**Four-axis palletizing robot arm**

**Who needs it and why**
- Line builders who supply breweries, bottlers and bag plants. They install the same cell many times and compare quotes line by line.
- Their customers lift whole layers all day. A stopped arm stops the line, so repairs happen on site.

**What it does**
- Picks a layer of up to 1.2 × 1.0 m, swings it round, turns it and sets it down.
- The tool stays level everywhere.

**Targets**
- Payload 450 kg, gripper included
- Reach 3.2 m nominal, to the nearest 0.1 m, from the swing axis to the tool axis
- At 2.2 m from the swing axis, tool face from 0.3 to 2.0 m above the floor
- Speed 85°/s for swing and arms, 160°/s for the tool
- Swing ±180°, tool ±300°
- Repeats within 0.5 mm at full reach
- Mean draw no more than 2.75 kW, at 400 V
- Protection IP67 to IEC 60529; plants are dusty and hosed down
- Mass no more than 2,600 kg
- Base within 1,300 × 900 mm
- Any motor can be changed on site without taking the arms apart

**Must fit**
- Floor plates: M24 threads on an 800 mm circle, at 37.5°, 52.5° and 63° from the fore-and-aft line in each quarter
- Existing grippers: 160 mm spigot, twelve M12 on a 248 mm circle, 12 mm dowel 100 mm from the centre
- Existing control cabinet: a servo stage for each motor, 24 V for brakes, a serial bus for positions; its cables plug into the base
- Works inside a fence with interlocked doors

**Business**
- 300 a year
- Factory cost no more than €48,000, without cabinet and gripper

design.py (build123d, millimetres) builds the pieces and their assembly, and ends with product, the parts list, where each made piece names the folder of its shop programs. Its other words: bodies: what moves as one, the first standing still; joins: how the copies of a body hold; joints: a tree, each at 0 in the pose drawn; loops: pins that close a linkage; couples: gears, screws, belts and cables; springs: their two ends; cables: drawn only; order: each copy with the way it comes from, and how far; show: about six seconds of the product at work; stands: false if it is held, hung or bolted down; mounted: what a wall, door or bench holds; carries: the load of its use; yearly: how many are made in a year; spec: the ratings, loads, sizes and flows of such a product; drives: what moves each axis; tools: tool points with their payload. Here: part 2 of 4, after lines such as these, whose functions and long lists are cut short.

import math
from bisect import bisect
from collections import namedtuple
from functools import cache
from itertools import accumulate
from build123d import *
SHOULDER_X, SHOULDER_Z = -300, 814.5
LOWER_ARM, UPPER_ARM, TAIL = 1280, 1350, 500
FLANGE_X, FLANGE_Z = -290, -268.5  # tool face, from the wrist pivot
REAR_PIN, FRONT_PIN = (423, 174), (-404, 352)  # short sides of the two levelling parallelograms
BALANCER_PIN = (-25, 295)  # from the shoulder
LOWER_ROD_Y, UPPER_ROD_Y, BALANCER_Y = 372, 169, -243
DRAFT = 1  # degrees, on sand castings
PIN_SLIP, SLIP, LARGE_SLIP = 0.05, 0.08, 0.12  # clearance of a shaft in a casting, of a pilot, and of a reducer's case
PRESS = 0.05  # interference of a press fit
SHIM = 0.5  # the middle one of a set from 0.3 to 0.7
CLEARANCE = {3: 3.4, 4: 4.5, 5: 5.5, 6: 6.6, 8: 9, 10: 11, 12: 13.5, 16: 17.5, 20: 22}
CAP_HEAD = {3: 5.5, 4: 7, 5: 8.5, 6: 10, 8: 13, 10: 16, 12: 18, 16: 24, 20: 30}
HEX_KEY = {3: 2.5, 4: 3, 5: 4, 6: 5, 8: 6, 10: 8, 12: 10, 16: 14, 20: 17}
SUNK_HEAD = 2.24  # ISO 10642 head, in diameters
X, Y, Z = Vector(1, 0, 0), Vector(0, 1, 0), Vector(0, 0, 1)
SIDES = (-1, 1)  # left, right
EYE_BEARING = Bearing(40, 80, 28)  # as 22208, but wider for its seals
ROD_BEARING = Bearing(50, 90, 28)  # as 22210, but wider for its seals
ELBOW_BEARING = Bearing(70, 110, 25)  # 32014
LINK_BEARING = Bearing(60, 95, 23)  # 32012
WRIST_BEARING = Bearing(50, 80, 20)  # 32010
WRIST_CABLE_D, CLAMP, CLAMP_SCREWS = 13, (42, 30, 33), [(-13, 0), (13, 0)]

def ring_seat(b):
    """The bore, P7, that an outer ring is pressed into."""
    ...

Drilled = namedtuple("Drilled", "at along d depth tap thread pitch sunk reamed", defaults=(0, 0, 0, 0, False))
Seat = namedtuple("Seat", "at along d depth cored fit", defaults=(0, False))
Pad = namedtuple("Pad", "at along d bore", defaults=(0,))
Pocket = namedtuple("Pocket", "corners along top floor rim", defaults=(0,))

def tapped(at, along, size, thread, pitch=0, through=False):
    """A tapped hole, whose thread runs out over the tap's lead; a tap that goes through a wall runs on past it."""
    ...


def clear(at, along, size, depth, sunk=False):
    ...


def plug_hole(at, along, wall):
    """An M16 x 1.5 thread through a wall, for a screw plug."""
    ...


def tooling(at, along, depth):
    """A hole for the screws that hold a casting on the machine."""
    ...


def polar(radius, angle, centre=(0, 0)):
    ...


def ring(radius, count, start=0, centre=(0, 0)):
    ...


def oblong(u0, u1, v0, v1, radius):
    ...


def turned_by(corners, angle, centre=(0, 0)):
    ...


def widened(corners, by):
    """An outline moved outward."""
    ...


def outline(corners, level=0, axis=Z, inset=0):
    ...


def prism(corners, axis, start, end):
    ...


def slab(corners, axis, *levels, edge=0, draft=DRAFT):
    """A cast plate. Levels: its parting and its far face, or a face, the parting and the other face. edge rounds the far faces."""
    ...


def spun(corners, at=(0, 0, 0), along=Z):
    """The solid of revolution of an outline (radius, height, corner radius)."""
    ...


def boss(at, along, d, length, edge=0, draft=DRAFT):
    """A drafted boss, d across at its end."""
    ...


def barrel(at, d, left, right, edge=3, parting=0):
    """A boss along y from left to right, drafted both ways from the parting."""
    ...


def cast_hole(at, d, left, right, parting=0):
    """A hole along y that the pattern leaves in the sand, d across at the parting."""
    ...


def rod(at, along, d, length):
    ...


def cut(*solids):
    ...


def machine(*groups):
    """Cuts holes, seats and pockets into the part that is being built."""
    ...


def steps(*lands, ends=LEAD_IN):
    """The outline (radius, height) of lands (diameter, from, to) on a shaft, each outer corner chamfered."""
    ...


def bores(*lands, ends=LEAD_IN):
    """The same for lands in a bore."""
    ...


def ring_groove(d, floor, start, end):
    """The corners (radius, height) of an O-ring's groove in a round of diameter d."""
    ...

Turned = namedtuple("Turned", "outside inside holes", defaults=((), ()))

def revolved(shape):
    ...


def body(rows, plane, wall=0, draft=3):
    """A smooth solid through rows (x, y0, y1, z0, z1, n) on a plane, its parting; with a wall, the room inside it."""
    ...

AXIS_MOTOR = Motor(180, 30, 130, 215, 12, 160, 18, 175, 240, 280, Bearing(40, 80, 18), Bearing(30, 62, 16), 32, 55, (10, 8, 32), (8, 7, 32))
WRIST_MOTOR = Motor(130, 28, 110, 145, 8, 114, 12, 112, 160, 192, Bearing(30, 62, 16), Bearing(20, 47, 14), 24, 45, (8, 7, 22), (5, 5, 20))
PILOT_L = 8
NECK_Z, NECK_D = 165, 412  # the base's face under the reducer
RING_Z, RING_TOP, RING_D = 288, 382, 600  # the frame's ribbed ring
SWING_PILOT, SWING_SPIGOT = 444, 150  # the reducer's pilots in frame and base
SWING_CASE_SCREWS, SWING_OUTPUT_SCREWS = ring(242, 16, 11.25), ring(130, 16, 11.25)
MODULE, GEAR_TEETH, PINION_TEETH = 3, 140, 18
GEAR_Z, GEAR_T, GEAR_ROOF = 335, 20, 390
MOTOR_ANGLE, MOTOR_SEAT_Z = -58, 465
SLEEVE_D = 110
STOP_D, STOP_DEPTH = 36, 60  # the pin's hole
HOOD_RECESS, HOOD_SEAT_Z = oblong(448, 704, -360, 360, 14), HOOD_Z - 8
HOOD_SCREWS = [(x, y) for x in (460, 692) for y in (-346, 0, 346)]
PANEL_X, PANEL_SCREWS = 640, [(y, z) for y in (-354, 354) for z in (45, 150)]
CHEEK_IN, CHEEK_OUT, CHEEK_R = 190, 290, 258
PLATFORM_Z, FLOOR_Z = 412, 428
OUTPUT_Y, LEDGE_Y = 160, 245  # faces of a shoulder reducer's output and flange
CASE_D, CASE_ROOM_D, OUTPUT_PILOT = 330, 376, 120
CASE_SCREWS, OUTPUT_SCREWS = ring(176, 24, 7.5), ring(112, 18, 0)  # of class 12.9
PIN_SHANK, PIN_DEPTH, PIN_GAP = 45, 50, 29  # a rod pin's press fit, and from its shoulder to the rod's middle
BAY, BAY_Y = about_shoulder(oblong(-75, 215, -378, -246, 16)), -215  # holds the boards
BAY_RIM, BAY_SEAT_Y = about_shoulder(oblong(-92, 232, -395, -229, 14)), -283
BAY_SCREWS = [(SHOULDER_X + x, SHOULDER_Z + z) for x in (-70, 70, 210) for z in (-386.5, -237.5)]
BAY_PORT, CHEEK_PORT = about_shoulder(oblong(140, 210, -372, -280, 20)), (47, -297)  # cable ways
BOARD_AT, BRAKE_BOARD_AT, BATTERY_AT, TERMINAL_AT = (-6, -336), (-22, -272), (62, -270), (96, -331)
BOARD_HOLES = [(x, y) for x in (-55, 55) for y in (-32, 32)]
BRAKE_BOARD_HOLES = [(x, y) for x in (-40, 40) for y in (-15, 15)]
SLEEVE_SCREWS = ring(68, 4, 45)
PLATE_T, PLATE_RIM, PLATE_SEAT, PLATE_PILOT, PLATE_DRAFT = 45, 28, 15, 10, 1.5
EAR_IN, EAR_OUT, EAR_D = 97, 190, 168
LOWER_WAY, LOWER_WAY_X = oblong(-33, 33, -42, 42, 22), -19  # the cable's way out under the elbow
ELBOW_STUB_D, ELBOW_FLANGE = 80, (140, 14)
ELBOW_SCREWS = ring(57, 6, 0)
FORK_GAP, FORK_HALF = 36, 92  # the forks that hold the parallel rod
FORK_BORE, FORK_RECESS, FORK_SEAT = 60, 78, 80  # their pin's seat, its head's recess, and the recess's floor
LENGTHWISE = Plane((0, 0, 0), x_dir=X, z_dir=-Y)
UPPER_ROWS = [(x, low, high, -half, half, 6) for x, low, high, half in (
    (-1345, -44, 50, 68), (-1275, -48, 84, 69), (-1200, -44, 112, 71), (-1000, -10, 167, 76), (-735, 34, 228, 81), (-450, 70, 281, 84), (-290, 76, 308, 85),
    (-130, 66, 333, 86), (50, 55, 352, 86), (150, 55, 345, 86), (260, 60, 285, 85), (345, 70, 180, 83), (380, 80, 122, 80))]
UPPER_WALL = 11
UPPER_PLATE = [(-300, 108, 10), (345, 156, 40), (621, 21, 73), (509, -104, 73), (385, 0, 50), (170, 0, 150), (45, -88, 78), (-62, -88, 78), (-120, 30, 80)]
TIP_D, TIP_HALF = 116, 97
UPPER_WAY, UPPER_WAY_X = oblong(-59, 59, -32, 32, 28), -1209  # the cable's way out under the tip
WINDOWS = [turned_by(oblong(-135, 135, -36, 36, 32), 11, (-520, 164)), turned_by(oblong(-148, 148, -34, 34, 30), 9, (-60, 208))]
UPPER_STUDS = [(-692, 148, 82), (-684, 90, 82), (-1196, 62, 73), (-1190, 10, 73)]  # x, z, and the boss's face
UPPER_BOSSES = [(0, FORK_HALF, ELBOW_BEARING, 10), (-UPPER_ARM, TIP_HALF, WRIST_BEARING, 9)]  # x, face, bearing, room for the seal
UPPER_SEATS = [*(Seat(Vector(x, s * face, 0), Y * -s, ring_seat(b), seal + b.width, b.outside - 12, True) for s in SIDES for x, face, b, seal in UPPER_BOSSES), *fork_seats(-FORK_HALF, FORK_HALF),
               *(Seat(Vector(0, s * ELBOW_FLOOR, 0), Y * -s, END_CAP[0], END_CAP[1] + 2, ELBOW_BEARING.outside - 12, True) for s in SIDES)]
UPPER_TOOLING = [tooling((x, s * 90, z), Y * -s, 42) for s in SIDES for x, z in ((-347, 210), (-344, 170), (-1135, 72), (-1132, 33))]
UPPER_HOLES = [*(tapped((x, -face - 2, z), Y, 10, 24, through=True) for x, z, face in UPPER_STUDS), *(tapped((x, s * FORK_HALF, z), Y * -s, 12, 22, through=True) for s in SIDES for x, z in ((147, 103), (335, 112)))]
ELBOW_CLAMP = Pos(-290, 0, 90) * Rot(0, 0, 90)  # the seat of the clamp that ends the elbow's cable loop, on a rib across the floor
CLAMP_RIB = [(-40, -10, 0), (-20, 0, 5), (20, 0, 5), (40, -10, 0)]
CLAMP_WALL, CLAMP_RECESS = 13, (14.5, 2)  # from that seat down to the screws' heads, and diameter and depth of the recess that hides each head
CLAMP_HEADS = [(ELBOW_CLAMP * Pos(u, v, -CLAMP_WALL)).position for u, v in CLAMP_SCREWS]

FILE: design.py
CLAMP_RECESSES, CLAMP_HOLES = [Drilled(at - Z * CLAMP_RECESS[1], Z, *CLAMP_RECESS) for at in CLAMP_HEADS], [clear(at, Z, 6, CLAMP_WALL + 2, sunk=True) for at in CLAMP_HEADS]


@cache
def upper_arm_shape():
    with BuildPart() as arm:
        add(body(UPPER_ROWS, LENGTHWISE))
        add(slab(UPPER_PLATE, Y, -FORK_HALF, 0, FORK_HALF, edge=7))
        add(barrel((-UPPER_ARM, 0), TIP_D, -TIP_HALF, TIP_HALF, 1))
        add([boss((x, -face + 9, z), -Y, 28, 11, 3, 12) for x, z, face in UPPER_STUDS])
    return arm.part


@cache
def upper_arm_rooms():
    """The hollow, its windows, the cable ways at both ends and the tail's fork."""
    with BuildPart() as rooms:
        add(body(UPPER_ROWS[1:-1], LENGTHWISE, UPPER_WALL))
        cut(Pos(ELBOW_CLAMP.position) * prism(CLAMP_RIB, Y, -FORK_HALF, FORK_HALF))
        add(prism([(95, 20, 15), (385, 20, 15), (385, 105, 15), (320, 135, 15), (95, 120, 15)], Y, -72, 72))
        add(prism([(-175, -110, 0), (-175, 125, 20), (110, 125, 20), (110, -110, 0)], Y, -46, 46))
        add(prism([(408, -130, 0), (408, 150, 0), (640, 150, 0), (640, -130, 0)], Y, -FORK_GAP, FORK_GAP))
        add(prism([(300, -130, 0), (300, 30, 0), (420, 30, 0), (420, -130, 0)], Y, -FORK_GAP, FORK_GAP))
        add(Pos(UPPER_WAY_X, 0, 0) * prism(UPPER_WAY, Z, -70, 10))
        add([slab(window, Y, s * 110, s * 40, draft=3) for window in WINDOWS for s in SIDES])
        add([rod((x, -115, 0), Y, d, 230) for x, d in [(x, b.outside - 12) for x, _, b, _ in UPPER_BOSSES] + [(TAIL, FORK_BORE - 6)]])
    return rooms.part


def make_upper_arm():
    with BuildPart() as arm:
        add(upper_arm_shape())
        cut(upper_arm_rooms())
        machine(UPPER_SEATS, UPPER_TOOLING + UPPER_HOLES + CLAMP_RECESSES, CLAMP_HOLES)
    return arm.part


# ================================================================ elbow link; its origin is on the elbow
LINK_IN, LINK_PARTING, LINK_OUT, LINK_HUB_D = 198, 250, 345, 152
LINK_ROWS = [(x, low, high, LINK_PARTING - out, LINK_PARTING - inner, 7) for x, low, high, inner, out in (
    (-410, 305, 392, 204, 260), (-330, 272, 384, 204, 262), (-240, 200, 372, 204, 265), (-130, 98, 356, 208, 274), (-40, 8, 342, 228, 290),
    (60, 4, 320, 240, 304), (150, 66, 298, 241, 314), (260, 112, 272, 241, 324), (350, 127, 246, 241, 331), (425, 130, 220, 241, 335))]
LINK_BEARINGS = (209, 300)  # inner faces of the two bearings
LINK_PINS = [(Vector(REAR_PIN[0], LOWER_ROD_Y - PIN_GAP, REAR_PIN[1]), -Y), (Vector(FRONT_PIN[0], UPPER_ROD_Y + PIN_GAP, FRONT_PIN[1]), Y)]
LINK_RECESSES = [([(-335, 356, 10), (-190, 340, 10), (-215, 222, 10)], 196, 240), ([(-172, 337, 10), (-20, 316, 10), (-55, 95, 10), (-196, 205, 10)], 196, 247),
                 ([(25, 304, 12), (340, 226, 12), (340, 150, 12), (85, 78, 12)], 232, 282), ([(-75, 290, 12), (95, 265, 12), (5, 150, 12)], 330, 290)]
LINK_PADS = [Pad(Y * LINK_IN, Y, LINK_HUB_D, 88), Pad(Y * LINK_OUT, -Y, LINK_HUB_D, 88), *(Pad(at, along, 110, bore) for (at, along), bore in zip(LINK_PINS, (PIN_SHANK, 0)))]
LINK_SEATS = [Seat(Y * LINK_IN, Y, ring_seat(LINK_BEARING), LINK_BEARINGS[0] + LINK_BEARING.width - LINK_IN, 80, True), Seat(Y * LINK_OUT, -Y, ring_seat(LINK_BEARING), LINK_OUT - LINK_BEARINGS[1], 80, True),
              *(Seat(at, along, PIN_SHANK, PIN_DEPTH + 2, cored, True) for (at, along), cored in zip(LINK_PINS, (PIN_SHANK - 6, 0)))]
LINK_TOOLING = [tooling((x, y, z), Y, 50) for x, y, z in ((-255, 238, 322), (-160, 248, 245), (160, 280, 160), (285, 280, 195))]


@cache
def link_casting():
    with BuildPart() as link:
        add(body(LINK_ROWS, LENGTHWISE.offset(-LINK_PARTING)))
        add([barrel((0, 0), LINK_HUB_D, LINK_IN, LINK_OUT, 3, LINK_PARTING), barrel(FRONT_PIN, 110, LINK_PINS[1][0].Y, 264, 4, LINK_PARTING), barrel(REAR_PIN, 110, 236, LINK_PINS[0][0].Y, 4, LINK_PARTING)])
        cut(*(slab(corners, Y, mouth, floor, edge=4, draft=4) for corners, mouth, floor in LINK_RECESSES), cast_hole((0, 0), 80, 180, 360, LINK_PARTING), rod(LINK_PINS[0][0] + Y, -Y, PIN_SHANK - 6, 120))
    return link.part


def make_elbow_link():
    with BuildPart() as link:
        add(link_casting())
        machine(LINK_SEATS, LINK_TOOLING)
    return link.part


# ================================================================ wrist housing; its origin is on the wrist pivot
BOWL_D, BOWL_TOP, BOWL_Z, BOWL_ROOF = 254, -110, -180, -135
WRIST_CASE_D, WRIST_CASE_SCREWS = 196, ring(113, 16, 11.25, (FLANGE_X, 0))
WRIST_EAR_IN, WRIST_EAR_OUT, WRIST_STUB_D, WRIST_RECESS = 101, 190, 58, (100, 26)
WRIST_SCREWS = ring(39, 4, 45)
WRIST_PLUGS = [(FLANGE_X + s * 81, 0) for s in SIDES]  # filler and vent
HORN_IN, HORN_OUT = 88, 137
HORN = [(-474, 395, 52), (-372, 432, 52), (-190, 80, 110), (-95, 32, 60), (-20, 50, 15), (10, -45, 15), (-150, -158, 60), (-352, -165, 40)]
WRIST_ARM = [(-35, 50, 15), (15, -45, 15), (-160, -160, 50), (-345, -152, 15), (-345, -108, 15)]
HORN_PIN = (Vector(FRONT_PIN[0], UPPER_ROD_Y - PIN_GAP, FRONT_PIN[1]), -Y)
HORN_STUDS = [(-358, 165), (-356, 103)]
ARM_HEEL, ARM_TOE = (Vector(x, -WRIST_EAR_IN - 1, z) for x, z, _ in WRIST_ARM[1:3])  # ends of the left arm's sloping underside
WRIST_CLAMP = Plane(ARM_HEEL, x_dir=ARM_TOE - ARM_HEEL, z_dir=(ARM_TOE - ARM_HEEL).cross(Y)).location * Rot(DRAFT, 0, 0) * Pos(64, -32)  # the seat of the clamp that ends the wrist's cable loop
WRIST_PADS = [*(Pad(Y * s * WRIST_EAR_OUT, Y * -s, TIP_D, WRIST_STUB_D) for s in SIDES), Pad(*HORN_PIN, 90), Pad(Vector(FLANGE_X, 0, BOWL_Z), Z, BOWL_D, WRIST_CASE_D)]
WRIST_MOTOR_SEAT = oblong(FLANGE_X - 67, FLANGE_X + 67, -67, 67, 14)
WRIST_SEATS = [*(seat for s in SIDES for seat in (Seat(Y * s * WRIST_EAR_OUT, Y * -s, *WRIST_RECESS, WRIST_STUB_D - 6, True),
                                                 Seat(Y * s * (WRIST_EAR_OUT - WRIST_RECESS[1]), Y * -s, WRIST_STUB_D, WRIST_EAR_OUT - WRIST_RECESS[1] - WRIST_EAR_IN, WRIST_STUB_D - 6, True))),
               Seat(*HORN_PIN, PIN_SHANK, 56, 0, True), Seat(Vector(FLANGE_X, 0, BOWL_Z), Z, WRIST_CASE_D, 20, WRIST_CASE_D - 6, True),
               Seat(Vector(FLANGE_X, 0, BOWL_TOP), -Z, WRIST_MOTOR.pilot, BOWL_TOP - BOWL_ROOF, WRIST_MOTOR.pilot - 6, True)]
WRIST_TOOLING = [*(tooling((x, HORN_IN - 4, z), Y, 80) for x, z in HORN_STUDS + [(-160, -5), (-290, -30)]), *(tooling((x, y, -118), -Z, 40) for x, y in ((-140, -66), (-140, -22), (-140, 22), (-140, 66)))]
WRIST_HOLES = [*(tapped((x, s * (WRIST_EAR_OUT - WRIST_RECESS[1]), z), Y * -s, 8, 16) for s in SIDES for x, z in WRIST_SCREWS), *(tapped((x, y, BOWL_Z), Z, 10, 22) for x, y in WRIST_CASE_SCREWS),
               *(tapped((x, y, BOWL_TOP), -Z, 8, 15) for x, y in ring(WRIST_MOTOR.circle / 2, 4, 45, (FLANGE_X, 0))), *(plug_hole((x, y, BOWL_TOP - 4), -Z, BOWL_TOP - 3 - BOWL_ROOF) for x, y in WRIST_PLUGS),
               *(tapped((WRIST_CLAMP * Pos(u, v)).position, -Plane(WRIST_CLAMP).z_dir, 6, 14) for u, v in CLAMP_SCREWS)]


@cache
def wrist_casting():
    with BuildPart() as wrist:
        add(slab(WRIST_ARM, Y, -WRIST_EAR_IN - 1, -166, edge=10))
        cut(prism([(-165, -168, 0), (-380, -110, 0), (-380, -180, 0)], Z, -200, 80))  # the left arm closes in on the bowl
        add(slab(HORN, Y, HORN_IN, HORN_OUT, edge=9))
        add(slab([(-20, 45, 12), (10, -42, 12), (-130, -135, 40), (-170, -20, 40)], Y, HORN_OUT - 15, 160, edge=16, draft=12))
        cut(slab([(-414, 228, 20), (-366, 250, 20), (-190, -66, 25), (-318, -80, 25)], Y, HORN_OUT + 30, HORN_OUT - 16, edge=8, draft=8))
        cut(slab([(-428, 270, 18), (-345, 305, 18), (-205, 40, 20), (-225, -85, 20), (-338, -85, 20)], Y, HORN_IN - 2, HORN_IN + 14, edge=5, draft=10))
        add(spun([(0, BOWL_Z), (BOWL_D / 2, BOWL_Z), (BOWL_D / 2, BOWL_TOP - 4, 12), (0, BOWL_TOP - 4)], (FLANGE_X, 0, 0)))
        add(prism([(-230, -150, 8), (-112, -150, 12), (-105, -118, 12), (-230, -118, 8)], Y, -110, 100))  # web between the arms
        add(prism(WRIST_MOTOR_SEAT, Z, BOWL_TOP - 8, BOWL_TOP))
        add([boss(Y * s * WRIST_EAR_IN, Y * s, TIP_D, WRIST_EAR_OUT - WRIST_EAR_IN) for s in SIDES])
        add([boss(HORN_PIN[0] - Y * 10, Y, 90, 10, draft=5), *(boss((x, HORN_IN + 16, z), -Y, 26, 20, 2, 10) for x, z in HORN_STUDS)])
        cut(prism([(-85, -110, 0), (-85, 90, 0), (80, 90, 0), (80, -110, 0)], Y, -WRIST_EAR_IN, WRIST_EAR_IN), rod(Y * -200, Y, WRIST_STUB_D - 6, 400))
        cut(spun([(0, -200), (WRIST_CASE_D / 2 - 3, -200), (WRIST_CASE_D / 2 - 3, BOWL_ROOF, 4), (WRIST_MOTOR.pilot / 2 - 3, BOWL_ROOF), (WRIST_MOTOR.pilot / 2 - 3, -100), (0, -100)], (FLANGE_X, 0, 0)))
    return wrist.part


def make_wrist_housing():
    with BuildPart() as wrist:
        add(wrist_casting())
        machine(WRIST_SEATS, WRIST_TOOLING + WRIST_HOLES)
    return wrist.part


# ================================================================ levelling rods; a rod end's origin is in its eye, and z runs along the rod
EYE_D, EYE_HALF, EYE_LIP = 110, 23, 68
TUBE_D, TUBE_WALL, SOCKET_D = 54, 5, 70
SOCKET_FROM, SOCKET_TO, CROSS_PIN_Z, CROSS_PIN = 145, 215, 182, (10, 70)
EYE_SEAT = Seat(Y * EYE_HALF, -Y, ring_seat(EYE_BEARING), EYE_HALF + EYE_BEARING.width / 2, EYE_LIP, True)
EYE_MOUTH = Seat(Y * EYE_HALF, -Y, EYE_LIP, 2 * EYE_HALF + 0.5, EYE_LIP - 6)
SOCKET = Seat(Z * SOCKET_TO, -Z, TUBE_D + 0.3, SOCKET_TO - SOCKET_FROM, 0, True)


def cross_hole(z, across):
    return Drilled(Vector(0, across / 2 + 1, z), -Y, CROSS_PIN[0], across + 4, reamed=True)


@cache
def rod_end_casting():
    with BuildPart() as end:
        add(barrel((0, 0), EYE_D, -EYE_HALF, EYE_HALF, 4))
        add(slab([(-46, 22, 12), (46, 22, 12), (31, 85, 120), (29, 140, 12), (-29, 140, 12), (-31, 85, 120)], Y, -20, 0, 20, edge=9, draft=3))
        add(spun([(0, 100), (16, 102), (SOCKET_D / 2, 140, 30), (SOCKET_D / 2, SOCKET_TO), (0, SOCKET_TO)]))
        cut(cast_hole((0, 0), EYE_LIP - 6, -30, 30))
    return end.part


def make_rod_end():
    with BuildPart() as end:
        add(rod_end_casting())
        machine([EYE_SEAT, SOCKET], [EYE_MOUTH, cross_hole(CROSS_PIN_Z, SOCKET_D)])
    return end.part


def tube_holes(centres):
    return [cross_hole(z, TUBE_D) for z in (CROSS_PIN_Z, centres - CROSS_PIN_Z)]


def levelling_tube(centres):
    with BuildPart() as tube:
        with BuildSketch(Plane.XY.offset(SOCKET_FROM + 1)):
            Circle(TUBE_D / 2)
            Circle(TUBE_D / 2 - TUBE_WALL, mode=Mode.SUBTRACT)
        extrude(amount=centres - 2 * (SOCKET_FROM + 1))
        machine(tube_holes(centres))
    return tube.part


def make_lower_tube():
    return levelling_tube(LOWER_ARM)


def make_upper_tube():
    return levelling_tube(UPPER_ARM)


# ================================================================ pins, stub shafts and caps
EYE_FACE, EYE_SHOULDER = EYE_BEARING.width / 2, 47  # the shoulder's diameter keeps it off the bearing's seals
EYE_COVER_TOP = 31


def eye_journal(middle):
    """The lands and the thread that carry an eye's bearing and cover, with the bearing's middle at this height."""
    end = middle + EYE_FACE - 0.5
    return [(EYE_BEARING.bore - 0.01, middle - EYE_FACE, end)], [tapped(Z * end, -Z, 12, 22)]


# z runs outward from the middle of the rod's eye
ROD_PIN = Turned(steps((PIN_SHANK + PRESS, -PIN_GAP - PIN_DEPTH, -PIN_GAP), (64, -PIN_GAP, -EYE_HALF - 2), (EYE_SHOULDER, -EYE_HALF - 2, -EYE_FACE), *eye_journal(0)[0]), holes=eye_journal(0)[1])
EYE_COVER = Turned(steps((EYE_SHOULDER, EYE_FACE, EYE_HALF + 1), (78, EYE_HALF + 1, EYE_COVER_TOP)), holes=[clear(Z * EYE_COVER_TOP, -Z, 12, 22, sunk=True)])

# z runs outward from the robot's middle plane. A shim under each flange sets the preload of the tapered bearings.
ELBOW_SEAT, ELBOW_SHIM_Y = FORK_HALF - UPPER_BOSSES[0][3], EAR_OUT - ELBOW_FLANGE[1]
ELBOW_LANDS = [(ELBOW_BEARING.bore - 0.01, ELBOW_SEAT - ELBOW_BEARING.width, ELBOW_SEAT), (ELBOW_STUB_D - PIN_SLIP, ELBOW_SEAT, ELBOW_SHIM_Y + SHIM), (ELBOW_FLANGE[0], ELBOW_SHIM_Y + SHIM, EAR_OUT)]
ELBOW_HOLES = [clear((x, y, EAR_OUT), -Z, 10, ELBOW_FLANGE[1] + 2, sunk=True) for x, y in ELBOW_SCREWS]
LEFT_STUB = Turned(steps(*ELBOW_LANDS, (86, EAR_OUT, -BALANCER_Y - EYE_HALF - 2), (EYE_SHOULDER, -BALANCER_Y - EYE_HALF - 2, -BALANCER_Y - EYE_FACE), *eye_journal(-BALANCER_Y)[0]), holes=ELBOW_HOLES + eye_journal(-BALANCER_Y)[1])
NUT_Y, NUT = LINK_BEARINGS[1] + LINK_BEARING.width, (60, 2, 80, 11)  # KM 12: thread, pitch, outside, width
LINK_SEAL_D = 72
RIGHT_STUB = Turned(steps(*ELBOW_LANDS, (LINK_SEAL_D, EAR_OUT, LINK_BEARINGS[0]), (LINK_BEARING.bore, LINK_BEARINGS[0], NUT_Y + NUT[3] + 2)), holes=ELBOW_HOLES)
LINK_CAP = Turned(steps((LINK_BEARING.outside + 0.05, LINK_OUT - 7, LINK_OUT), (LINK_HUB_D - 4, LINK_OUT, LINK_OUT + 12), ends=1.5))

WRIST_SEAT, WRIST_FLANGE_Y, WRIST_FLANGE_T = TIP_HALF - UPPER_BOSSES[1][3], WRIST_EAR_OUT - WRIST_RECESS[1], 10
WRIST_STUB = Turned(steps((WRIST_BEARING.bore - 0.01, WRIST_SEAT - WRIST_BEARING.width, WRIST_SEAT), (WRIST_STUB_D - PIN_SLIP, WRIST_SEAT, WRIST_FLANGE_Y + SHIM), (WRIST_RECESS[0] - 2, WRIST_FLANGE_Y + SHIM, WRIST_FLANGE_Y + WRIST_FLANGE_T)),
                    holes=[tapped(Z * (WRIST_FLANGE_Y + WRIST_FLANGE_T), -Z, 12, 20),  # for a puller
                           *(clear((x, y, WRIST_FLANGE_Y + WRIST_FLANGE_T), -Z, 8, WRIST_FLANGE_T + 2) for x, y in WRIST_SCREWS)])
WRIST_CAP = Turned(steps((WRIST_RECESS[0] + 0.1, WRIST_EAR_OUT - 7, WRIST_EAR_OUT), (TIP_D, WRIST_EAR_OUT, WRIST_EAR_OUT + 8), ends=1.5))

# The parallel rod's pin goes in from the left; a sleeve from the right clamps the bearing.
ROD_FACE, FORK_PIN_END, FORK_HEAD = ROD_BEARING.width / 2, 48, 5
ROD_SHOULDER, ROD_NECK = 57, 3  # diameter and length of the necks that keep pin and sleeve off the bearing's seals
FORK_PIN = Turned(steps((FORK_RECESS - 4, -FORK_SEAT - FORK_HEAD, -FORK_SEAT), (FORK_BORE - PIN_SLIP, -FORK_SEAT, -ROD_FACE - ROD_NECK), (ROD_SHOULDER, -ROD_FACE - ROD_NECK, -ROD_FACE), (ROD_BEARING.bore - 0.01, -ROD_FACE, FORK_PIN_END)), holes=[tapped(Z * FORK_PIN_END, -Z, 16, 30)])
FORK_SCREW_Y = 66
FORK_SLEEVE = Turned(steps((ROD_SHOULDER, ROD_FACE, ROD_FACE + ROD_NECK), (FORK_BORE - PIN_SLIP, ROD_FACE + ROD_NECK, FORK_SEAT), (FORK_RECESS - 4, FORK_SEAT, FORK_SEAT + FORK_HEAD)),
                     bores((ROD_BEARING.bore + 0.04, ROD_FACE, FORK_PIN_END + 3), (CLEARANCE[16], FORK_PIN_END + 3, FORK_SCREW_Y), (34, FORK_SCREW_Y, FORK_SEAT + FORK_HEAD), ends=0.5))

STOP_PIN = Turned(steps((STOP_D - 0.2, -STOP_DEPTH, 100)))  # it meets only the stop blocks that a customer may screw to the ring
SLEEVE_TOP, SLEEVE_FLANGE, SLEEVE_GROOVE = FLOOR_Z + 4, 8, (410, 413.4)
SLEEVE_OUTSIDE = steps((SLEEVE_D - 0.2, 150, SLEEVE_TOP), (152, SLEEVE_TOP, SLEEVE_TOP + SLEEVE_FLANGE))
CABLE_SLEEVE = Turned([*SLEEVE_OUTSIDE[:2], *ring_groove(SLEEVE_D - 0.2, SLEEVE_D - 4, *SLEEVE_GROOVE), *SLEEVE_OUTSIDE[2:]], [(50, 150), (48, 152), (48, SLEEVE_TOP + 3), (53, SLEEVE_TOP + SLEEVE_FLANGE)],
                      [clear((x, y, SLEEVE_TOP + SLEEVE_FLANGE), -Z, 6, SLEEVE_FLANGE + 2) for x, y in SLEEVE_SCREWS])


def make_rod_pin():
    return revolved(ROD_PIN)


def make_eye_cover():
    return revolved(EYE_COVER)


def make_left_elbow_shaft():
    return revolved(LEFT_STUB)


def make_right_elbow_shaft():
    return revolved(RIGHT_STUB)


def make_link_cap():
    return revolved(LINK_CAP)


def make_wrist_shaft():
    return revolved(WRIST_STUB)


def make_wrist_cap():
    return revolved(WRIST_CAP)


def make_fork_pin():
    return revolved(FORK_PIN)


def make_fork_sleeve():
    return revolved(FORK_SLEEVE)


def make_stop_pin():
    return revolved(STOP_PIN)


def make_cable_sleeve():
    return revolved(CABLE_SLEEVE)


# ================================================================ tool flange; z rises from the tool face
FLANGE_D, FLANGE_HUB, FLANGE_RIM, FLANGE_T = 272, 226, 17, 38.5
FLANGE_BORE, FLANGE_PILOT, FLANGE_WELL = 160, 80, 16  # centring bore H7 for the tool, and the reducer's pilot
FLANGE_SINK = 12.5  # hides the flange screws' heads in the bore's floor, clear of the tool's spigot
FLANGE_SCREWS, TOOL_SCREWS = ring(62, 10, 18), ring(124, 12, 15)
TOOL_FLANGE = Turned(steps((FLANGE_D, 0, FLANGE_RIM), (FLANGE_HUB, FLANGE_RIM, FLANGE_T), ends=2), bores((FLANGE_BORE, 0, FLANGE_WELL), (50, FLANGE_WELL, FLANGE_T - 6), (FLANGE_PILOT, FLANGE_T - 6, FLANGE_T)),
                     [*(f for x, y in FLANGE_SCREWS for f in (Seat(Vector(x, y, FLANGE_WELL), Z, 20, FLANGE_SINK), clear((x, y, FLANGE_WELL), Z, 12, FLANGE_T - FLANGE_WELL + 2))), *(tapped((x, y, 0), Z, 12, FLANGE_RIM, through=True) for x, y in TOOL_SCREWS),
                      Drilled(Vector(100, 0, 0), Z, 12, 18, reamed=True)])


def make_tool_flange():
    return revolved(TOOL_FLANGE)


BALANCER_D, BALANCER_WALL, BALANCER_TOP, BALANCER_BOTTOM = 226, 10, 108, 895

BALANCER_BORE, BALANCER_LID, BALANCER_FLOOR = BALANCER_D - 2 * BALANCER_WALL, 20, 25
BALANCER_SPIGOT = BALANCER_BORE - 2  # the tube keeps its rolled bore; the screws centre the lid, and a jig the welded end
BALANCER_SPAN = math.dist(BALANCER_PIN, (0, LOWER_ARM))
BALANCER_LEAN = math.degrees(math.atan2(-BALANCER_PIN[0], LOWER_ARM - BALANCER_PIN[1]))
NECK_END, EYE_THREAD = 68, (36, 3, 42)  # thread, pitch, length
PISTON_ROD_D, PISTON_Z, PISTON_T = 56, 165, 22
LID_SCREWS = ring(BALANCER_D / 2 - BALANCER_WALL / 2 - 0.5, 12, 15)
TUBE_FROM, TUBE_TO = BALANCER_TOP + BALANCER_LID, BALANCER_BOTTOM - BALANCER_FLOOR
GUIDE_D, GUIDE_L, BUSH_D, BUSH_L = 108, 55, 68, 60
LID_HUB = TUBE_FROM + 8
JACK_HOLES = [(s * 75, 0) for s in SIDES]  # two long screws here hold the piston down while the balancer is fitted or taken off
BALANCER_LID_SHAPE = Turned(steps((62, NECK_END, BALANCER_TOP), (BALANCER_D, BALANCER_TOP, TUBE_FROM), (BALANCER_SPIGOT, TUBE_FROM, LID_HUB), ends=2),
                            holes=[tapped(Z * NECK_END, Z, EYE_THREAD[0], EYE_THREAD[2] + 4.5, EYE_THREAD[1]), *(clear((x, y, BALANCER_TOP), Z, 5, BALANCER_LID + 8) for x, y in LID_SCREWS),
                                   *(plug_hole((x, y, BALANCER_TOP), Z, LID_HUB - BALANCER_TOP) for x, y in JACK_HOLES)])
BALANCER_TUBE = Turned(steps((BALANCER_D, TUBE_FROM, TUBE_TO), ends=0.5), bores((BALANCER_BORE, TUBE_FROM, TUBE_TO), ends=0.5), [tapped((x, y, TUBE_FROM), Z, 5, 14) for x, y in LID_SCREWS])
BALANCER_END = Turned(steps((GUIDE_D, TUBE_TO - GUIDE_L, TUBE_TO - 8), (BALANCER_SPIGOT, TUBE_TO - 8, TUBE_TO), (BALANCER_D, TUBE_TO, BALANCER_BOTTOM), ends=2),
                      bores((PISTON_ROD_D + 4, TUBE_TO - GUIDE_L, BALANCER_BOTTOM - 10 - BUSH_L), (BUSH_D, BALANCER_BOTTOM - 10 - BUSH_L, BALANCER_BOTTOM - 10), (80, BALANCER_BOTTOM - 10, BALANCER_BOTTOM)))
GUIDE_BUSH = Turned(steps((BUSH_D + 0.09, BALANCER_BOTTOM - 10 - BUSH_L, BALANCER_BOTTOM - 10)), bores((PISTON_ROD_D + 0.14, BALANCER_BOTTOM - 10 - BUSH_L, BALANCER_BOTTOM - 10)))
ROD_TO = round(BALANCER_SPAN - NECK_END, 1)
SPRING_FROM, SPRING_TO = PISTON_Z + PISTON_T, TUBE_TO - 8
PISTON = Turned(steps((BALANCER_SPIGOT - 1, PISTON_Z, SPRING_FROM), (GUIDE_D, SPRING_FROM, SPRING_FROM + 20)), bores((CLEARANCE[20], PISTON_Z, SPRING_FROM), (PISTON_ROD_D + 0.1, SPRING_FROM, SPRING_FROM + 20)))
PISTON_ROD = Turned(steps((PISTON_ROD_D, SPRING_FROM, ROD_TO)), holes=[tapped(Z * SPRING_FROM, Z, 20, 42), tapped(Z * ROD_TO, -Z, EYE_THREAD[0], EYE_THREAD[2] + 4.5, EYE_THREAD[1])])
Spring = namedtuple("Spring", "outside wire coils")
# Together 59 N/mm: 6 kN with the arm upright, 22 kN at 85 degrees. Both are shot-peened
OUTER_SPRING, INNER_SPRING, SPRING_FREE = Spring(196, 22, 12), Spring(146, 17, 17), 775
EYE_SHANK = steps((EYE_THREAD[0] - 5, NECK_END, NECK_END + 6), (EYE_THREAD[0], NECK_END + 6, NECK_END + EYE_THREAD[2]), ends=1.8)


@cache
def balancer_eye_casting():
    with BuildPart() as eye:
        add(barrel((0, 0), EYE_D, -EYE_HALF, EYE_HALF, 4))
        add(spun([(0, 42), (20, 43), (30, 54, 4), (30, NECK_END), (0, NECK_END)]))
        cut(cast_hole((0, 0), EYE_LIP - 6, -30, 30))
    return eye.part


def make_balancer_eye():
    with BuildPart() as eye:
        add(balancer_eye_casting())
        add(revolved(Turned(EYE_SHANK)))
        machine([EYE_SEAT, EYE_MOUTH])
    return eye.part


def sleeve(outside, inside, start, end, holes=()):
    with BuildPart() as part:
        with BuildSketch(Plane.XY.offset(start)):
            Circle(outside / 2)
            Circle(inside / 2, mode=Mode.SUBTRACT)
        extrude(amount=end - start)
        if holes:
            machine(holes)
    return part.part


def make_balancer_tube():
    return revolved(BALANCER_TUBE)


def make_balancer_lid():
    return revolved(BALANCER_LID_SHAPE)


def make_balancer_end():
    return revolved(BALANCER_END)


def make_guide_bush():
    return revolved(GUIDE_BUSH)


def make_piston():
    return revolved(PISTON)


def make_piston_rod():
    return revolved(PISTON_ROD)


def make_outer_spring():
    return sleeve(OUTER_SPRING.outside, OUTER_SPRING.outside - 2 * OUTER_SPRING.wire, 0, SPRING_TO - SPRING_FROM)


def make_inner_spring():
    return sleeve(INNER_SPRING.outside, INNER_SPRING.outside - 2 * INNER_SPRING.wire, 0, SPRING_TO - SPRING_FROM)


# ================================================================ motors; z runs from the flange face to the rear, and the cable leaves toward -y
BEARING_Z, STATOR_Z, SPIGOT_L, COVER_WALL, TIE_HEAD = 8, 40, 5, 6, 7
RESOLVER = (37, 56, 16, 12)  # body, flange, length, shaft
RESOLVER_VOLTS, RESOLVER_MA = 7, 40  # its excitation at 10 kHz, rms
GLAND_Z = 15  # above the brake case
KEYWAY_DEPTH = {5: 3, 8: 4, 10: 5}


def motor_outline(m):
    half = m.side / 2
    return [c for a in range(0, 360, 90) for c in turned_by([(half, half - m.bevel, 4), (half - m.bevel, half, 4)], a)]


def flutes(m, start, end):
    """The grooves in the corners that the flange screws pass."""
    return [boss((x, y, end), Z if start > end else -Z, CAP_HEAD[m.screw] + 2, abs(end - start)) for x, y in ring(m.circle / 2, 4, 45)]


def ties(m, start):
    return ring(m.side / 2 - 1, 4, start)


def cavity(m):
    return m.bore - 10


def brake_floor(m):
    return m.housing + m.rear.width


def brake_top(m):
    return m.case - 6


def brake_screws(m):
    return ring((m.bore - 36) / 2 - 6, 3, 90)


def lead_hole(m):
    return 0, -(m.bore / 2 - 11.5)


def earth_spot(m):
    return polar(m.bore / 2 - 11.5, -60)


def motor_housing_cuts(m):
    """Pilot with its O-ring groove; seats of seal, bearing and stator; screw holes."""
    pilot = [((m.pilot - SLIP) / 2 - r, z) for r, z in ((0.8, -PILOT_L), (0, -PILOT_L + 0.8), (0, -6), (2, -6), (2, -2.6), (0, -2.6), (0, 0))]
    shoulder_z = BEARING_Z + m.front.width + 2
    inside = bores((m.front.outside - 12, -PILOT_L, BEARING_Z), (ring_seat(m.front), BEARING_Z, shoulder_z), (cavity(m), shoulder_z, STATOR_Z), (m.bore, STATOR_Z, m.housing))
    holes = [*(clear((x, y, 0), Z, m.screw, m.flange + 1) for x, y in ring(m.circle / 2, 4, 45)), *(tapped((x, y, m.housing), -Z, 6, 15) for x, y in ties(m, 31))]
    return Turned(pilot, inside, holes)


def brake_case_cuts(m):
    spigot = steps((m.bore - SLIP, m.housing - SPIGOT_L, m.housing))[:2] + [((m.bore - SLIP) / 2, m.housing)]
    seat_end = brake_floor(m) - SPIGOT_L + 0.5  # the rear bearing floats in its seat
    inside = bores((m.rear.outside + 0.02, m.housing - SPIGOT_L, seat_end), (m.rear.outside - 8, seat_end, brake_floor(m)), (cavity(m), brake_floor(m), m.case), ends=0.5)
    holes = [*(f for x, y in ties(m, 31) for f in (Seat(Vector(x, y, m.case), -Z, 11, TIE_HEAD), clear((x, y, m.case), -Z, 6, m.case - m.housing + 1))),
             *(tapped((x, y, m.case), -Z, 6, 15) for x, y in ties(m, 59)), *(tapped((x, y, brake_floor(m)), -Z, 5, 9) for x, y in brake_screws(m)),
             Drilled(Vector(*lead_hole(m), brake_floor(m)), -Z, 12, m.rear.width + SPIGOT_L + 1), tapped((*earth_spot(m), brake_floor(m)), -Z, 4, 10)]
    return Turned(spigot, inside, holes)


def motor_cover_cuts(m):
    return [*(f for x, y in ties(m, 59) for f in (Seat(Vector(x, y, m.cover), -Z, 11, TIE_HEAD), clear((x, y, m.cover), -Z, 6, m.cover - m.case + 1))),
            tapped((0, -m.side / 2, m.case + GLAND_Z), Y, 20, m.side / 2 - cavity(m) / 2 + 2, 1.5, through=True)]


def motor_housing_casting(m):
    with BuildPart() as housing:
        add(slab(motor_outline(m), Z, 0, m.housing))
        cut(*flutes(m, m.flange, m.housing))
        add(slab(oblong(-m.side / 2, m.side / 2, -m.side / 2, m.side / 2, 14), Z, 0, m.flange))
    return housing.part


def brake_case_casting(m):
    with BuildPart() as case:
        add(slab(motor_outline(m), Z, m.case, m.housing))
        cut(*flutes(m, m.case + 1, m.housing - 1))
    return case.part


def motor_cover_casting(m):
    with BuildPart() as cover:
        add(slab(motor_outline(m), Z, m.case, m.cover, edge=3))
        cut(boss(Z * m.case, Z, cavity(m) - 1, m.cover - m.case - COVER_WALL, 4))
    return cover.part


def turned_casting(casting, cuts):
    """A motor casting with its pilot turned on, its bore and its holes."""
    with BuildPart() as part:
        add(casting)
        add(revolved(Turned(cuts.outside)))
        cut(revolved(Turned(cuts.inside)))
        machine(cuts.holes)
    return part.part


def motor_cover(m):
    with BuildPart() as cover:
        add(motor_cover_casting(m))
        machine(motor_cover_cuts(m))
    return cover.part


def shaft_lands(m):
    rear_z = m.housing - SPIGOT_L
    return [(m.shaft_d - 0.03, -m.shaft_l, -PILOT_L - 1), (m.front.bore + 0.01, -PILOT_L - 1, BEARING_Z + m.front.width), (m.front.bore + 10, BEARING_Z + m.front.width, STATOR_Z),
            (m.front.bore + 4 + PRESS, STATOR_Z, m.housing - 25), (m.rear.bore + 7, m.housing - 25, rear_z), (m.rear.bore + 0.01, rear_z, brake_floor(m) + 1),
            (m.rear.bore - 3.02, brake_floor(m) + 1, brake_top(m)), (RESOLVER[3] - 0.03, brake_top(m), brake_top(m) + RESOLVER[2])]


def shaft_shape(m):
    return Turned(steps(*shaft_lands(m), ends=0.8), holes=[tapped(Z * -m.shaft_l, Z, 8, 18)])


def key_seats(m):
    """Keyways to DIN 6885 on the +x side: in the shaft's end, and under the brake's hub."""
    return [Pocket(oblong(-w / 2, w / 2, start, start + length, w / 2 - 0.01), -X, d / 2, d / 2 - KEYWAY_DEPTH[w])
            for (w, _, length), d, start in ((m.key, m.shaft_d, 10 - m.shaft_l), (m.brake_key, m.rear.bore - 3, brake_floor(m) + 5))]


def motor_shaft(m):
    with BuildPart() as shaft:
        add(revolved(shaft_shape(m)))
        machine(key_seats(m))
    return shaft.part


def make_motor_housing():
    return turned_casting(motor_housing_casting(AXIS_MOTOR), motor_housing_cuts(AXIS_MOTOR))


def make_brake_case():
    return turned_casting(brake_case_casting(AXIS_MOTOR), brake_case_cuts(AXIS_MOTOR))


def make_motor_cover():
    return motor_cover(AXIS_MOTOR)


def make_motor_shaft():
    return motor_shaft(AXIS_MOTOR)


def make_wrist_motor_housing():
    return turned_casting(motor_housing_casting(WRIST_MOTOR), motor_housing_cuts(WRIST_MOTOR))


def make_wrist_brake_case():
    return turned_casting(brake_case_casting(WRIST_MOTOR), brake_case_cuts(WRIST_MOTOR))


def make_wrist_motor_cover():
    return motor_cover(WRIST_MOTOR)


def make_wrist_motor_shaft():
    return motor_shaft(WRIST_MOTOR)


# ================================================================ the spur stage of axis 1
BACKLASH, PRESSURE_ANGLE = 0.12, 20
GEAR_BORE, GEAR_CIRCLE, GEAR_WINDOWS = 140, 86, (ring(148, 6, 0), 70)
GEAR_SCREWS = ring(GEAR_CIRCLE, 8)
PINION_HUB, PINION_FACE, PINION_SCREW_Z = 58, 24, 12
PINION_TOP = MOTOR_SEAT_Z - PILOT_L - 1 - (GEAR_Z - 2)  # from its lower face to the shaft's shoulder
PINION_FLOOR = PINION_TOP - AXIS_MOTOR.shaft_l + PILOT_L
PINION_BLANK = Turned(steps((MODULE * (PINION_TEETH + 2), 0, PINION_FACE), (44, PINION_FACE, PINION_TOP - 60), (PINION_HUB, PINION_TOP - 60, PINION_TOP), ends=0.5),
                      [(8.5, 0), (8, 0.5), (8, PINION_SCREW_Z), (4.5, PINION_SCREW_Z), (4.5, PINION_FLOOR), (AXIS_MOTOR.shaft_d / 2, PINION_FLOOR), *bores((AXIS_MOTOR.shaft_d, PINION_FLOOR, PINION_TOP), ends=0.5)[2:]])
PINION_KEYWAY = Pocket(oblong(8, 23, -5, 5, 4.5), -Z, PINION_TOP, PINION_FLOOR + 9)
GEAR_SEAT = Seat(Z * GEAR_T, -Z, GEAR_BORE, GEAR_T + 0.5, GEAR_BORE - 2, True)
GEAR_HOLES = [clear((x, y, GEAR_T), -Z, 8, GEAR_T + 2) for x, y in GEAR_SCREWS]


def involute_wheel(teeth):
    """The face of a spur gear with a tooth on +x."""
    pitch_r, pressure = MODULE * teeth / 2, math.radians(PRESSURE_ANGLE)
    base_r, root_r, tip_r = pitch_r * math.cos(pressure), pitch_r - 1.25 * MODULE, pitch_r + MODULE

    def flank(r, middle, side):
        roll = math.acos(min(base_r / r, 1))
        half = (math.pi * MODULE - 2 * BACKLASH) / (4 * pitch_r) + math.tan(pressure) - pressure - math.tan(roll) + roll
        return polar(r, middle + side * math.degrees(half))

    start_r, edges = max(base_r, root_r), []
    radii = [start_r + (tip_r - start_r) * t for t in (0, 0.5, 1)]
    for middle in (360 * k / teeth for k in range(teeth)):
        for side in SIDES:
            edges.append(Edge.make_three_point_arc(*(flank(r, middle, side) for r in radii)))
            edges += [Edge.make_line(flank(root_r, middle, side), flank(start_r, middle, side))] if start_r > root_r else []
        edges += [Edge.make_line(flank(tip_r, middle, -1), flank(tip_r, middle, 1)), Edge.make_line(flank(root_r, middle, 1), flank(root_r, middle + 360 / teeth, -1))]
    return Face(Wire(edges))


def make_centre_gear():
    with BuildPart() as gear:
        with BuildSketch():
            add(involute_wheel(GEAR_TEETH))
            with Locations(*GEAR_WINDOWS[0]):
                Circle(GEAR_WINDOWS[1] / 2, mode=Mode.SUBTRACT)
        extrude(amount=GEAR_T)
        machine([GEAR_SEAT], GEAR_HOLES)
    return gear.part


def make_pinion():
    with BuildPart() as pinion:
        add(revolved(PINION_BLANK))
        with BuildSketch():
            Circle(MODULE * PINION_TEETH)
            add(involute_wheel(PINION_TEETH), mode=Mode.SUBTRACT)
        extrude(amount=PINION_FACE, mode=Mode.SUBTRACT)
        machine([PINION_KEYWAY])
    return pinion.part


# ================================================================ sheet pieces and boards; each is drawn flat, on z = 0
SHEET_T, GASKET_T, GASKET_SQUEEZED, BLOCK_T, BOARD_T, SPACER_L = 3, 2, 1.6, 10, 1.6, 8
Flat = namedtuple("Flat", "corners holes windows", defaults=((),))  # outline or diameter, holes (x, y, d), and further cut-outs


def inset_oblong(corners, by):
    (u0, v0, r), _, (u1, v1, _), _ = corners
    return oblong(u0 + by, u1 - by, v0 + by, v1 - by, r)


# Two heavy-duty sockets for motor power and brakes, and the round one for the resolver bus: middle (y, z), cut-out, screws
POWER_PLUGS, PLUG_CUTOUT, PLUG_SCREWS = [(-130, 92), (60, 92)], (112, 36), [(u, v) for u in (-65, 65) for v in (-16, 16)]
SIGNAL_PLUG, SIGNAL_PLUG_D = (220, 92), 26
BUTTONS, BUTTON_D = [(SHOULDER_X + 128 + 24 * k, SHOULDER_Z - 262) for k in range(4)], 12  # release the brakes
BAY_GLANDS = [(SHOULDER_X + TERMINAL_AT[0] + x, SHOULDER_Z + TERMINAL_AT[1] + z) for x, z in ((-12, -16), (12, 16))]  # to the motors of axes 2 and 1
PANEL_STUD, BAY_STUD = (150, 45), (56, -262)  # earth studs, clinched in from outside
HOOD_COVER = Flat(inset_oblong(HOOD_RECESS, 1), [(x, y, CLEARANCE[6]) for x, y in HOOD_SCREWS])
PANEL = Flat(oblong(-368, 368, 10, 171, 4), [*((y, z, CLEARANCE[6]) for y, z in PANEL_SCREWS), (*SIGNAL_PLUG, SIGNAL_PLUG_D + 0.4), (*PANEL_STUD, 6), *((y + u, z + v, CLEARANCE[4]) for y, z in POWER_PLUGS for u, v in PLUG_SCREWS)],
             [oblong(y - PLUG_CUTOUT[0] / 2, y + PLUG_CUTOUT[0] / 2, z - PLUG_CUTOUT[1] / 2, z + PLUG_CUTOUT[1] / 2, 2) for y, z in POWER_PLUGS])
BAY_COVER = Flat(inset_oblong(BAY_RIM, 1), [*((x, z, CLEARANCE[6]) for x, z in BAY_SCREWS), *((x, z, BUTTON_D + 0.4) for x, z in BUTTONS), *((x, z, 20.4) for x, z in BAY_GLANDS),
                                            (SHOULDER_X + BAY_STUD[0], SHOULDER_Z + BAY_STUD[1], 6)])
BAY_GASKET = Flat(inset_oblong(BAY_RIM, 1), [(x, z, CLEARANCE[6]) for x, z in BAY_SCREWS], [BAY])
BOARD = Flat(oblong(-60, 60, -37, 37, 2), [(x, y, 3.2) for x, y in BOARD_HOLES])
BRAKE_BOARD = Flat(oblong(-45, 45, -20, 20, 2), [(x, y, 3.2) for x, y in BRAKE_BOARD_HOLES])
# Rubber blocks that are squeezed into the cored cable ways and grip the cables
PORT_CABLES = {"power 1": (172, -341, 16), "power 2": (192, -322, 16), "signal": (190, -294, 9), "motor 3": (190, -359, 13), "motor 4": (165, -303, 13)}  # x and z from the shoulder, diameter
OVERSIZE = 1.8  # a side
PORT_SEAL = Flat(widened(BAY_PORT, OVERSIZE), [(SHOULDER_X + x, SHOULDER_Z + z, d) for x, z, d in PORT_CABLES.values()])
LOWER_BUSH, UPPER_BUSH = (Flat(widened(way, OVERSIZE), [(0, 0, WRIST_CABLE_D)]) for way in (LOWER_WAY, UPPER_WAY))
ELBOW_SHIM = Flat(ELBOW_FLANGE[0] - 1, [(0, 0, ELBOW_STUB_D + 1), *((x, y, CLEARANCE[10]) for x, y in ELBOW_SCREWS)])
WRIST_SHIM = Flat(WRIST_RECESS[0] - 3, [(0, 0, WRIST_STUB_D + 1), *((x, y, CLEARANCE[8]) for x, y in WRIST_SCREWS)])


def flat_face(flat):
    with BuildSketch() as sketch:
        if isinstance(flat.corners, list):
            add(Face(outline(flat.corners)))
        else:
            Circle(flat.corners / 2)
        for x, y, d in flat.holes:
            with Locations((x, y)):
                Circle(d / 2, mode=Mode.SUBTRACT)
        for window in flat.windows:
            add(Face(outline(window)), mode=Mode.SUBTRACT)
    return sketch.face()


def sheet(flat, thickness):
    with BuildPart() as part:
        extrude(flat_face(flat), amount=thickness, dir=Z)
    return part.part


def make_hood_cover():
    return sheet(HOOD_COVER, SHEET_T)


def make_connector_plate():
    return sheet(PANEL, SHEET_T)


def make_bay_cover():
    return sheet(BAY_COVER, SHEET_T)


def make_bay_gasket():
    return sheet(BAY_GASKET, GASKET_T)


def make_port_seal():
    return sheet(PORT_SEAL, BLOCK_T)


def make_lower_arm_bush():
    return sheet(LOWER_BUSH, BLOCK_T)


def make_upper_arm_bush():
    return sheet(UPPER_BUSH, BLOCK_T)


def make_elbow_shim():
    return sheet(ELBOW_SHIM, SHIM)


def make_wrist_shim():
    return sheet(WRIST_SHIM, SHIM)


def make_measurement_board():
    return sheet(BOARD, BOARD_T)


def make_brake_board():
    return sheet(BRAKE_BOARD, BOARD_T)


# ================================================================ bought parts
def hexagon(across_flats, start, end):
    return prism([(*p, 0) for p in ring(across_flats / math.sqrt(3), 6)], Z, start, end)


@cache
def screw(size, length, head="cap"):
    """ISO 4762, ISO 10642 ("sunk") or ISO 7380 ("button")."""
    r = size / 2
    rim, top, key = {"cap": (CAP_HEAD[size] / 2, size, HEX_KEY[size]), "sunk": (SUNK_HEAD * r, 0, 0.62 * size), "button": (0.875 * size, 0.55 * size, 0.66 * size)}[head]
    crown = {"cap": [(r, 0), (rim, 0), (rim, 0.9 * top), (rim - 0.1 * top, top)], "sunk": [(r, r - rim), (rim, 0)], "button": [(r, 0), (rim, 0), (rim, 0.15 * top), (0.7 * rim, 0.75 * top), (0.45 * rim, top)]}[head]
    with BuildPart() as part:
        add(revolved(Turned([(r - 0.1 * size, -length), (r, 0.1 * size - length), *crown])))
        cut(hexagon(key, top - 0.4 * size, top))
    return part.part


@cache
def bearing(b):
    """Inner and outer ring; the rollers are drawn as a band on the inner one."""
    r, wall, w = b.bore / 2, (b.outside - b.bore) / 2, b.width

    def track(gap):
        return [(r + wall * f + gap, w * h) for f, h in ((0.42, 0), (0.42, 0.2), (0.7, 0.35), (0.7, 0.65), (0.42, 0.8), (0.42, 1))]

    return revolved(Turned(track(0), bores((b.bore, 0, w), ends=0.6))), revolved(Turned(steps((b.outside, 0, w), ends=0.6), track(0.08)))


def lip_seal(bore, outside, width):
    """Radial shaft seal to DIN 3760, with its lip and its rubber jacket unsqueezed."""
    r, big = bore / 2 - 0.2, outside / 2 + 0.1
    return revolved(Turned([(big, 0), (big, width)], [(r + 1.5, 0), (r, 0.75 * width), (r + 2, 0.75 * width), (r + 2.5, 2), (big - 1.5, 2), (big - 1.5, width)]))


def o_ring(bore, cord):
    with BuildPart() as part:
        Torus((bore + cord) / 2, cord / 2)
    return part.part


def keyed_input(m, d, start, end):
    """A reducer's input gear, captive by its collar and bored for the motor's shaft and key from its end."""
    with BuildPart() as part:
        add(revolved(Turned(steps((d + 10, start, start + 6), (d, start + 6, end)))))
        depth = m.shaft_l - PILOT_L
        cut(rod(Z * end, -Z, m.shaft_d, depth), prism(oblong(0, m.shaft_d / 2 + m.key[1] - KEYWAY_DEPTH[m.key[0]] + 0.3, -m.key[0] / 2, m.key[0] / 2, 0), Z, end - depth, end))
    return part.part


def main_bearing(r, z, size):
    """One of a reducer's angular-contact bearings, with its corners in case and carrier."""
    return [(r - size, z), (r, z - size), (r + size, z), (r, z + size)]


def reducer_part(corners, races, size, holes=()):
    with BuildPart() as part:
        add(spun(corners))
        cut(*(spun(main_bearing(r, z, size + 0.1)) for r, z in races))
        if holes:
            machine(holes)
    return part.part


# Cycloidal reducers, built to order between the catalogue's frames; z runs from the output face toward the motor
# Their discs, pins, cranks and main seal, and the sealing washers under the shoulder outputs' screws, are not drawn
RACE = 12
SHOULDER_RACES, SHOULDER_FLANGE, SHOULDER_SCREW_Z = [(138, 36), (138, 118)], (LEDGE_Y - OUTPUT_Y, LEDGE_Y - OUTPUT_Y + 28), 104
SHOULDER_END, SHOULDER_INPUT = CHEEK_OUT + PLATE_PILOT - OUTPUT_Y, CHEEK_OUT + PLATE_T - PILOT_L - 2 - OUTPUT_Y
SWING_RACES, SWING_FLANGE, SWING_TOP = [(186, 66), (186, 112)], (250 - NECK_Z, RING_Z - NECK_Z), 140
SWING_HUB_Z = GEAR_Z - NECK_Z
WRIST_RACES, WRIST_OUTPUT_Z = [(80, 24), (80, 76)], FLANGE_Z + FLANGE_T
WRIST_FLANGE = (BOWL_Z - 22 - WRIST_OUTPUT_Z, BOWL_Z - WRIST_OUTPUT_Z)
WRIST_INPUT = BOWL_TOP - PILOT_L - 2 - WRIST_OUTPUT_Z
SHOULDER_GROOVE, SWING_GROOVE, WRIST_GROOVE = (70, 74), (129, 133), (57, 61)  # in each case's pilot, for an O-ring of 3
SLEEVE_SEAL = (SLEEVE_D, 130, 12)
SWING_OUTPUT_HOLES = [tapped((x, y, 0), Z, 16, 30) for x, y in SWING_OUTPUT_SCREWS]
SWING_HUB_HOLES = [tapped((x, y, SWING_HUB_Z), -Z, 8, 15, through=True) for x, y in ring(GEAR_CIRCLE, 8, MOTOR_ANGLE)]
WRIST_OUTPUT_HOLES = [tapped((x, y, 0), Z, 12, 22) for x, y in FLANGE_SCREWS]


def shoulder_reducer():
    r, pilot, (low, high) = (CASE_D - LARGE_SLIP) / 2, (OUTPUT_PILOT - SLIP) / 2, SHOULDER_FLANGE
    case = reducer_part([(138.2, 16), (r - 2, 16), (r, 18), *ring_groove(2 * r, CASE_D - 5, *SHOULDER_GROOVE), (r, low), (187, low), (187, high), (r, high), (r, SHOULDER_END - 1), (r - 1, SHOULDER_END), (138.2, SHOULDER_END)],
                        SHOULDER_RACES, RACE, [clear((x, y, high), -Z, 12, 30) for x, y in CASE_SCREWS])
    output = reducer_part([(0, -6), (pilot - 1, -6), (pilot, -5), (pilot, 0), (150, 0), (150, 15), (138, 15), (138, 135), (28.1, 135), (28.1, 77), (33.1, 77), (33.1, 70), (0, 70)], SHOULDER_RACES, RACE,
                          [f for x, y in OUTPUT_SCREWS for f in (Seat(Vector(x, y, 135), -Z, 26, 135 - SHOULDER_SCREW_Z), clear((x, y, 135), -Z, 16, 137))])
    return case, output, keyed_input(AXIS_MOTOR, 56, 70.5, SHOULDER_INPUT), spun(main_bearing(SHOULDER_RACES[0][0], 0, RACE))


def swing_reducer():
    r, pilot, (low, high) = (SWING_PILOT - LARGE_SLIP) / 2, (SWING_SPIGOT - SLIP) / 2, SWING_FLANGE
    case = reducer_part([(186.2, 45), (226, 45), (228, 47), (228, low), (258, low), (258, high), (r, high), *ring_groove(2 * r, SWING_PILOT - 5, *SWING_GROOVE),
                         (r, SWING_TOP - 1), (r - 1, SWING_TOP), (76.1, SWING_TOP), (76.1, 132), (186.2, 132)], SWING_RACES, RACE, [clear((x, y, low), Z, 12, 40) for x, y in SWING_CASE_SCREWS])
    output = reducer_part([(58, SLEEVE_SEAL[2] - 8), (SLEEVE_SEAL[1] / 2, SLEEVE_SEAL[2] - 8), (SLEEVE_SEAL[1] / 2, -8), (pilot - 1, -8), (pilot, -7), (pilot, 0), (192, 0), (192, 44), (186, 44), (186, 131), (76.1, 131), (76.1, 90), (58, 90)],
                          SWING_RACES, RACE, SWING_OUTPUT_HOLES)
    hub = reducer_part([(58, 90.5), (76, 90.5), (76, SWING_HUB_Z - 15), (98, SWING_HUB_Z - 15), (98, SWING_HUB_Z), (GEAR_BORE / 2 - 0.02, SWING_HUB_Z), (GEAR_BORE / 2 - 0.02, SWING_HUB_Z + 12), (58, SWING_HUB_Z + 12)], SWING_RACES, RACE, SWING_HUB_HOLES)
    return case, output, hub, spun(main_bearing(SWING_RACES[0][0], 0, RACE))


def wrist_reducer():
    r, pilot, (low, high) = (WRIST_CASE_D - LARGE_SLIP) / 2, (FLANGE_PILOT - SLIP) / 2, WRIST_FLANGE
    case = reducer_part([(80.2, 5), (102, 5), (102, low), (126, low), (126, high), (r, high), *ring_groove(2 * r, WRIST_CASE_D - 5, *WRIST_GROOVE), (r, high + 18), (r - 4, high + 20), (r - 4, 92), (80.2, 92)], WRIST_RACES, 8,
                        [clear((x - FLANGE_X, y, low), Z, 10, 24) for x, y in WRIST_CASE_SCREWS])
    output = reducer_part([(0, -5), (pilot - 1, -5), (pilot, -4), (pilot, 0), (80, 0), (80, 88), (21.1, 88), (21.1, 52), (26.1, 52), (26.1, 45), (0, 45)], WRIST_RACES, 8, WRIST_OUTPUT_HOLES)
    return case, output, keyed_input(WRIST_MOTOR, 42, 45.5, WRIST_INPUT), spun(main_bearing(WRIST_RACES[0][0], 0, 8))


RESOLVER_SCREWS = ring(23.5, 3, 30)


def brake_holes(m):
    return [tapped((x, y, brake_top(m)), -Z, 3, 8) for x, y in RESOLVER_SCREWS]


def motor_kit(m):
    """Stator (bonded in), magnet rotor, brake and its hub, resolver and its rotor, and the two keys."""
    gap_d, stack_end, hub_d = 0.6 * m.bore, m.housing - 25, m.rear.bore + 14
    stator = revolved(Turned(steps((m.bore - 18, STATOR_Z - 9, STATOR_Z), (m.bore - 0.1, STATOR_Z, stack_end), (m.bore - 30, stack_end, stack_end + 12), ends=0.5), bores((gap_d, STATOR_Z - 9, stack_end + 12))))
    rotor = sleeve(gap_d - 2, m.front.bore + 4, STATOR_Z, stack_end)
    brake = sleeve(m.bore - 36, hub_d + 0.6, brake_floor(m), brake_top(m), [*(clear((x, y, brake_top(m)), -Z, 5, 60) for x, y in brake_screws(m)), *brake_holes(m)])
    w, h, _ = m.brake_key
    keyway = Pocket(oblong(0, (m.rear.bore - 3) / 2 + h - KEYWAY_DEPTH[w] + 0.3, -w / 2, w / 2, 0), Z, brake_floor(m), brake_top(m))
    brake_hub = sleeve(hub_d, m.rear.bore - 3, brake_floor(m) + 1, brake_top(m) - 1, [keyway])
    z = brake_top(m)
    resolver = revolved(Turned(steps((RESOLVER[1], z, z + 3), (RESOLVER[0], z + 3, z + RESOLVER[2]), ends=0.3), bores((22, z, z + RESOLVER[2]), ends=0.3), [clear((x, y, z + 3), -Z, 3, 4) for x, y in RESOLVER_SCREWS]))
    resolver_rotor = sleeve(21.4, RESOLVER[3], z, z + RESOLVER[2])
    keys = [prism(seat.corners, X, seat.floor, seat.floor + size[1]) for seat, size in zip(key_seats(m), (m.key, m.brake_key))]
    return stator, rotor, brake, brake_hub, resolver, resolver_rotor, *keys
